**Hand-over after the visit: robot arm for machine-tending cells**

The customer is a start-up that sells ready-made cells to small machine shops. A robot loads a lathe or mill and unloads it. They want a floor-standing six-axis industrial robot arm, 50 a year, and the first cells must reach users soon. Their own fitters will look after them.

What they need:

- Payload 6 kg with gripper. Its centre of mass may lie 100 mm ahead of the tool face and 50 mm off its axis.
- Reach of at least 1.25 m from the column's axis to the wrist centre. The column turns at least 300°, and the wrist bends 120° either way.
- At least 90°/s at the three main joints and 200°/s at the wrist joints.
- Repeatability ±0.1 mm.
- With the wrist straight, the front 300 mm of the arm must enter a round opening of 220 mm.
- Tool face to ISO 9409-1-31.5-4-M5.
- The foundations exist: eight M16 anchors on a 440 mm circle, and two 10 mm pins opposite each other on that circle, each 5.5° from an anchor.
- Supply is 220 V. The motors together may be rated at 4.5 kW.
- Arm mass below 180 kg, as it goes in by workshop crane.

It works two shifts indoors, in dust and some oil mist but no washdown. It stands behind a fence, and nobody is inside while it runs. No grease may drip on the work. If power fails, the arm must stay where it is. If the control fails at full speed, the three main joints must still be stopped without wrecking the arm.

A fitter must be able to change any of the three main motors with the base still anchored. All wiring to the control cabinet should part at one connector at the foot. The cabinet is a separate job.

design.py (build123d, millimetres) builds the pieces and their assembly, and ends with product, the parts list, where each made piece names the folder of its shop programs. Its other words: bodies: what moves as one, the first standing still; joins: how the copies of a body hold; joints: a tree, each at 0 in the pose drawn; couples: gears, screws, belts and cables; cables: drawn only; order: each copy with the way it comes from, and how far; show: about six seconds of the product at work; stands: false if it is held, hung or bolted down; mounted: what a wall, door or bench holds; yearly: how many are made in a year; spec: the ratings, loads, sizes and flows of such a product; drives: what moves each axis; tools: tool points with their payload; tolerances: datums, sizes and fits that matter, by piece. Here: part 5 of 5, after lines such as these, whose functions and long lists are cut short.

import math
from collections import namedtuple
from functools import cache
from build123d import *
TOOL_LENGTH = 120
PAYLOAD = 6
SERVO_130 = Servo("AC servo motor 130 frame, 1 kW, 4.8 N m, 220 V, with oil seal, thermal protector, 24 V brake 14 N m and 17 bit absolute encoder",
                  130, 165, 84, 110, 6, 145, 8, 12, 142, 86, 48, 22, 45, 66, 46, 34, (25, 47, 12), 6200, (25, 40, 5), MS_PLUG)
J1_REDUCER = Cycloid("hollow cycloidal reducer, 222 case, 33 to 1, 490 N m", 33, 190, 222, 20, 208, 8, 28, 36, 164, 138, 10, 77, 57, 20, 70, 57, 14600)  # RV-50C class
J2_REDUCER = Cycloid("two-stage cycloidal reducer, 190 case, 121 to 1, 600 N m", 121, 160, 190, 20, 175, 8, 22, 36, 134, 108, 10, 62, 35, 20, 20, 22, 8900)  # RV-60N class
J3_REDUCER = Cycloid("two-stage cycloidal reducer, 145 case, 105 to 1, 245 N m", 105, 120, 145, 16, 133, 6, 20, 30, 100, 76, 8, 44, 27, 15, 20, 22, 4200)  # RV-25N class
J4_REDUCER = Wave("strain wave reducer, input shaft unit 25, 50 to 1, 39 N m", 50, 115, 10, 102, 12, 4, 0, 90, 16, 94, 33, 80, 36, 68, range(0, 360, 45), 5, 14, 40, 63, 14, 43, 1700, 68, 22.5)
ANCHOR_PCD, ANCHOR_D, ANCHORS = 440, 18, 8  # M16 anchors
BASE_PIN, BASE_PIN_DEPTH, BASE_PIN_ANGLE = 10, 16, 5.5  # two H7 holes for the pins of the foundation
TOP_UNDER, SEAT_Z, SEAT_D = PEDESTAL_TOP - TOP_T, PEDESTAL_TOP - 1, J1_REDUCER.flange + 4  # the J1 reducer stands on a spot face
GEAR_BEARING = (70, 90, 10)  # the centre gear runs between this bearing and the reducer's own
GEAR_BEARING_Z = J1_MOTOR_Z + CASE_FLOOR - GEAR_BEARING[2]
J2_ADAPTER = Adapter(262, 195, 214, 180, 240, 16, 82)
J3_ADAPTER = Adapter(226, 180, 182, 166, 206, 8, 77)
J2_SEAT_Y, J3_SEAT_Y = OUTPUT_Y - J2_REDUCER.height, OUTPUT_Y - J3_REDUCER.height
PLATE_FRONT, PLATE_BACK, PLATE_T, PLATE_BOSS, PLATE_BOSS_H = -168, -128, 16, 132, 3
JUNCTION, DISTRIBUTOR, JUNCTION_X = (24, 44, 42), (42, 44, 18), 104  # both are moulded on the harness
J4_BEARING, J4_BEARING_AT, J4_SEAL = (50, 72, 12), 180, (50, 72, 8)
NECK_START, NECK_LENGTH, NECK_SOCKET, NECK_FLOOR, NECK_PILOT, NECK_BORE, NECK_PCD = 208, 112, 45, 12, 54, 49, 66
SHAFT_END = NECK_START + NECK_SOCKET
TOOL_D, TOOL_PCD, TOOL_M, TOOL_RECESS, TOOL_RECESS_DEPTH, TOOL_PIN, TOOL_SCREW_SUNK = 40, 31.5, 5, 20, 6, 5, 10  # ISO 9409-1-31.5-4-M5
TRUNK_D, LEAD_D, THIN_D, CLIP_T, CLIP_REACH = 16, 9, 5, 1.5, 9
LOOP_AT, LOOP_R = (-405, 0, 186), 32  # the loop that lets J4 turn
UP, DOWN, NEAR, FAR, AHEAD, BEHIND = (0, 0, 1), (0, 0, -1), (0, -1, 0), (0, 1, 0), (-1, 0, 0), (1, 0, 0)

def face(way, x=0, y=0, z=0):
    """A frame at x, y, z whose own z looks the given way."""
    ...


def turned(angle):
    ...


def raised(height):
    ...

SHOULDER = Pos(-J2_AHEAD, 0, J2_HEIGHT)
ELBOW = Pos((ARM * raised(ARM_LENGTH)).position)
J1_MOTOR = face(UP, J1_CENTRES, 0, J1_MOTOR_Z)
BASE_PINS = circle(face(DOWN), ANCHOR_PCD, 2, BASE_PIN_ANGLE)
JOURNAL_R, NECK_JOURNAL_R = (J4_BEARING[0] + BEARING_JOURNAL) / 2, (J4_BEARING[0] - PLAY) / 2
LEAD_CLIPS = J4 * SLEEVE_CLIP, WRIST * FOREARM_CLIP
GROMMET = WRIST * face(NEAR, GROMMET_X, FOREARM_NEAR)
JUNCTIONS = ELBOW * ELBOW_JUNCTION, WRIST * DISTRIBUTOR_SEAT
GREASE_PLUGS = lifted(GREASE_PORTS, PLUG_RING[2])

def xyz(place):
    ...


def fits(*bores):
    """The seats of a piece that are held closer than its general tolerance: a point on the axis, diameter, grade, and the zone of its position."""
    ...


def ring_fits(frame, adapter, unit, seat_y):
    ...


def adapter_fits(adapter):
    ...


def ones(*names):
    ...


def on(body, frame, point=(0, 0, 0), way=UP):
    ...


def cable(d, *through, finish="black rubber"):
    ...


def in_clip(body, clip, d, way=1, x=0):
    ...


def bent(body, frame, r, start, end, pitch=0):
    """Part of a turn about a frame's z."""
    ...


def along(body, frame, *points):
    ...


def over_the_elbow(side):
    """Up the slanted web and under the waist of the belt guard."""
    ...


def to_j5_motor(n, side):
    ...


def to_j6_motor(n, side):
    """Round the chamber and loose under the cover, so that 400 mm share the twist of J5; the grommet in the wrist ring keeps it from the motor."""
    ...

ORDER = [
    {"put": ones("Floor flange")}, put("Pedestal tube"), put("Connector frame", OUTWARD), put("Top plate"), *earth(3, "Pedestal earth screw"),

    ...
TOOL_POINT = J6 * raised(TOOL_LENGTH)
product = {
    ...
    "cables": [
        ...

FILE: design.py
        cable(LEAD_D, *over_the_elbow(1), *along("elbow", ELBOW, ((-232, -34, 226), (-1, 0, 0.5)), ((-290, -24, 298), (-1, 0.1, 0.8)), ((-360, -10, 308), (-1, 0.2, -0.6))),
              in_clip("elbow", LEAD_CLIPS[0], LEAD_D, -1), *bent("elbow", ELBOW * Pos(LOOP_AT) * turned(-45) * face(FAR), LOOP_R, 0, 180), on("forearm", ELBOW, (-434, 4, 272), (-0.3, -0.3, 1)),
              in_clip("forearm", LEAD_CLIPS[1], LEAD_D), on("forearm", GROMMET, (0, 0, -2), (-1, -0.6, -0.8)), on("forearm", JUNCTIONS[1], (DISTRIBUTOR[0] / 2, 10, DISTRIBUTOR[2] / 2), AHEAD)),
        cable(THIN_D, *to_j6_motor(0, 1)), cable(THIN_D, *to_j6_motor(1, -1)), cable(THIN_D, *to_j5_motor(2, 1)), cable(THIN_D, *to_j5_motor(3, -1)),
    ],
    "tolerances": {
        "Shoulder bracket": ring_fits(SHOULDER, J2_ADAPTER, J2_REDUCER, J2_SEAT_Y), "Elbow housing": ring_fits(Location(), J3_ADAPTER, J3_REDUCER, J3_SEAT_Y),
        "Shoulder adapter": adapter_fits(J2_ADAPTER), "Elbow adapter": adapter_fits(J3_ADAPTER),
        "Gear case": fits((raised(TOP_UNDER - 5), J1_REDUCER.body, "H7", 0.035), (raised(GEAR_BEARING_Z + 5), GEAR_BEARING[1], "H7", 0.035), (J1_MOTOR * raised(5), SERVO_130.pilot, "H7", 0.035)),
        "Floor flange": fits(*[(pin * raised(-5), BASE_PIN, "H7", 0.05) for pin in BASE_PINS]),
        "Top plate": fits((raised(SEAT_Z - 10), J1_REDUCER.body, "H7")), "J4 plate": fits((raised(-PLATE_T / 2), J4_REDUCER.rear, "H7")),
        "J4 shaft": fits((raised(SHAFT_END - NECK_SOCKET / 2), 2 * NECK_JOURNAL_R, "js6")), "Forearm neck": fits((raised(NECK_SOCKET / 2), J4_BEARING[0], "H7")),
        "Tool flange": fits((raised(TOOL_LENGTH - TOOL_RECESS_DEPTH / 2), TOOL_RECESS, "H7")),
    },
    "order": ORDER,
    "show": [
        {"move": {"J1": -35, "J2": -75, "J3": -25, "J5": -55}, "seconds": 1.4},
        {"move": {"J2": -45, "J3": -10, "J5": -60, "J6": 90}, "seconds": 0.8},
        {"move": {"J1": 140, "J4": 90, "J5": 40, "J6": -180}, "seconds": 1.8},
        {"move": {"J2": -80, "J3": 10, "J4": 0, "J5": -20}, "seconds": 1},
        {"move": {"J1": 0, "J2": 0, "J3": 0, "J4": 0, "J5": 0, "J6": 0}, "seconds": 1.6},
    ],
    "stands": False,
    "mounted": ones("Floor flange"),
    "spec": {"grams": 145000,
             "volts": 220, "watts": 4500, "mates": [["Tool flange-1", f"PCD {TOOL_PCD}"], ["Floor flange-1", f"PCD {ANCHOR_PCD}"]],
             "loads": [{"on": "Tool flange-1", "newtons": 10 * PAYLOAD, "way": list(DOWN), "at": xyz(TOOL_POINT)}],
             "flows": [{"of": "grease", "bar": 0.3, "in": xyz(inlet * raised(-12)), "out": xyz(outlet * raised(-12))} for inlet, outlet in zip(GREASE_PLUGS[::2], GREASE_PLUGS[1::2])]},
}
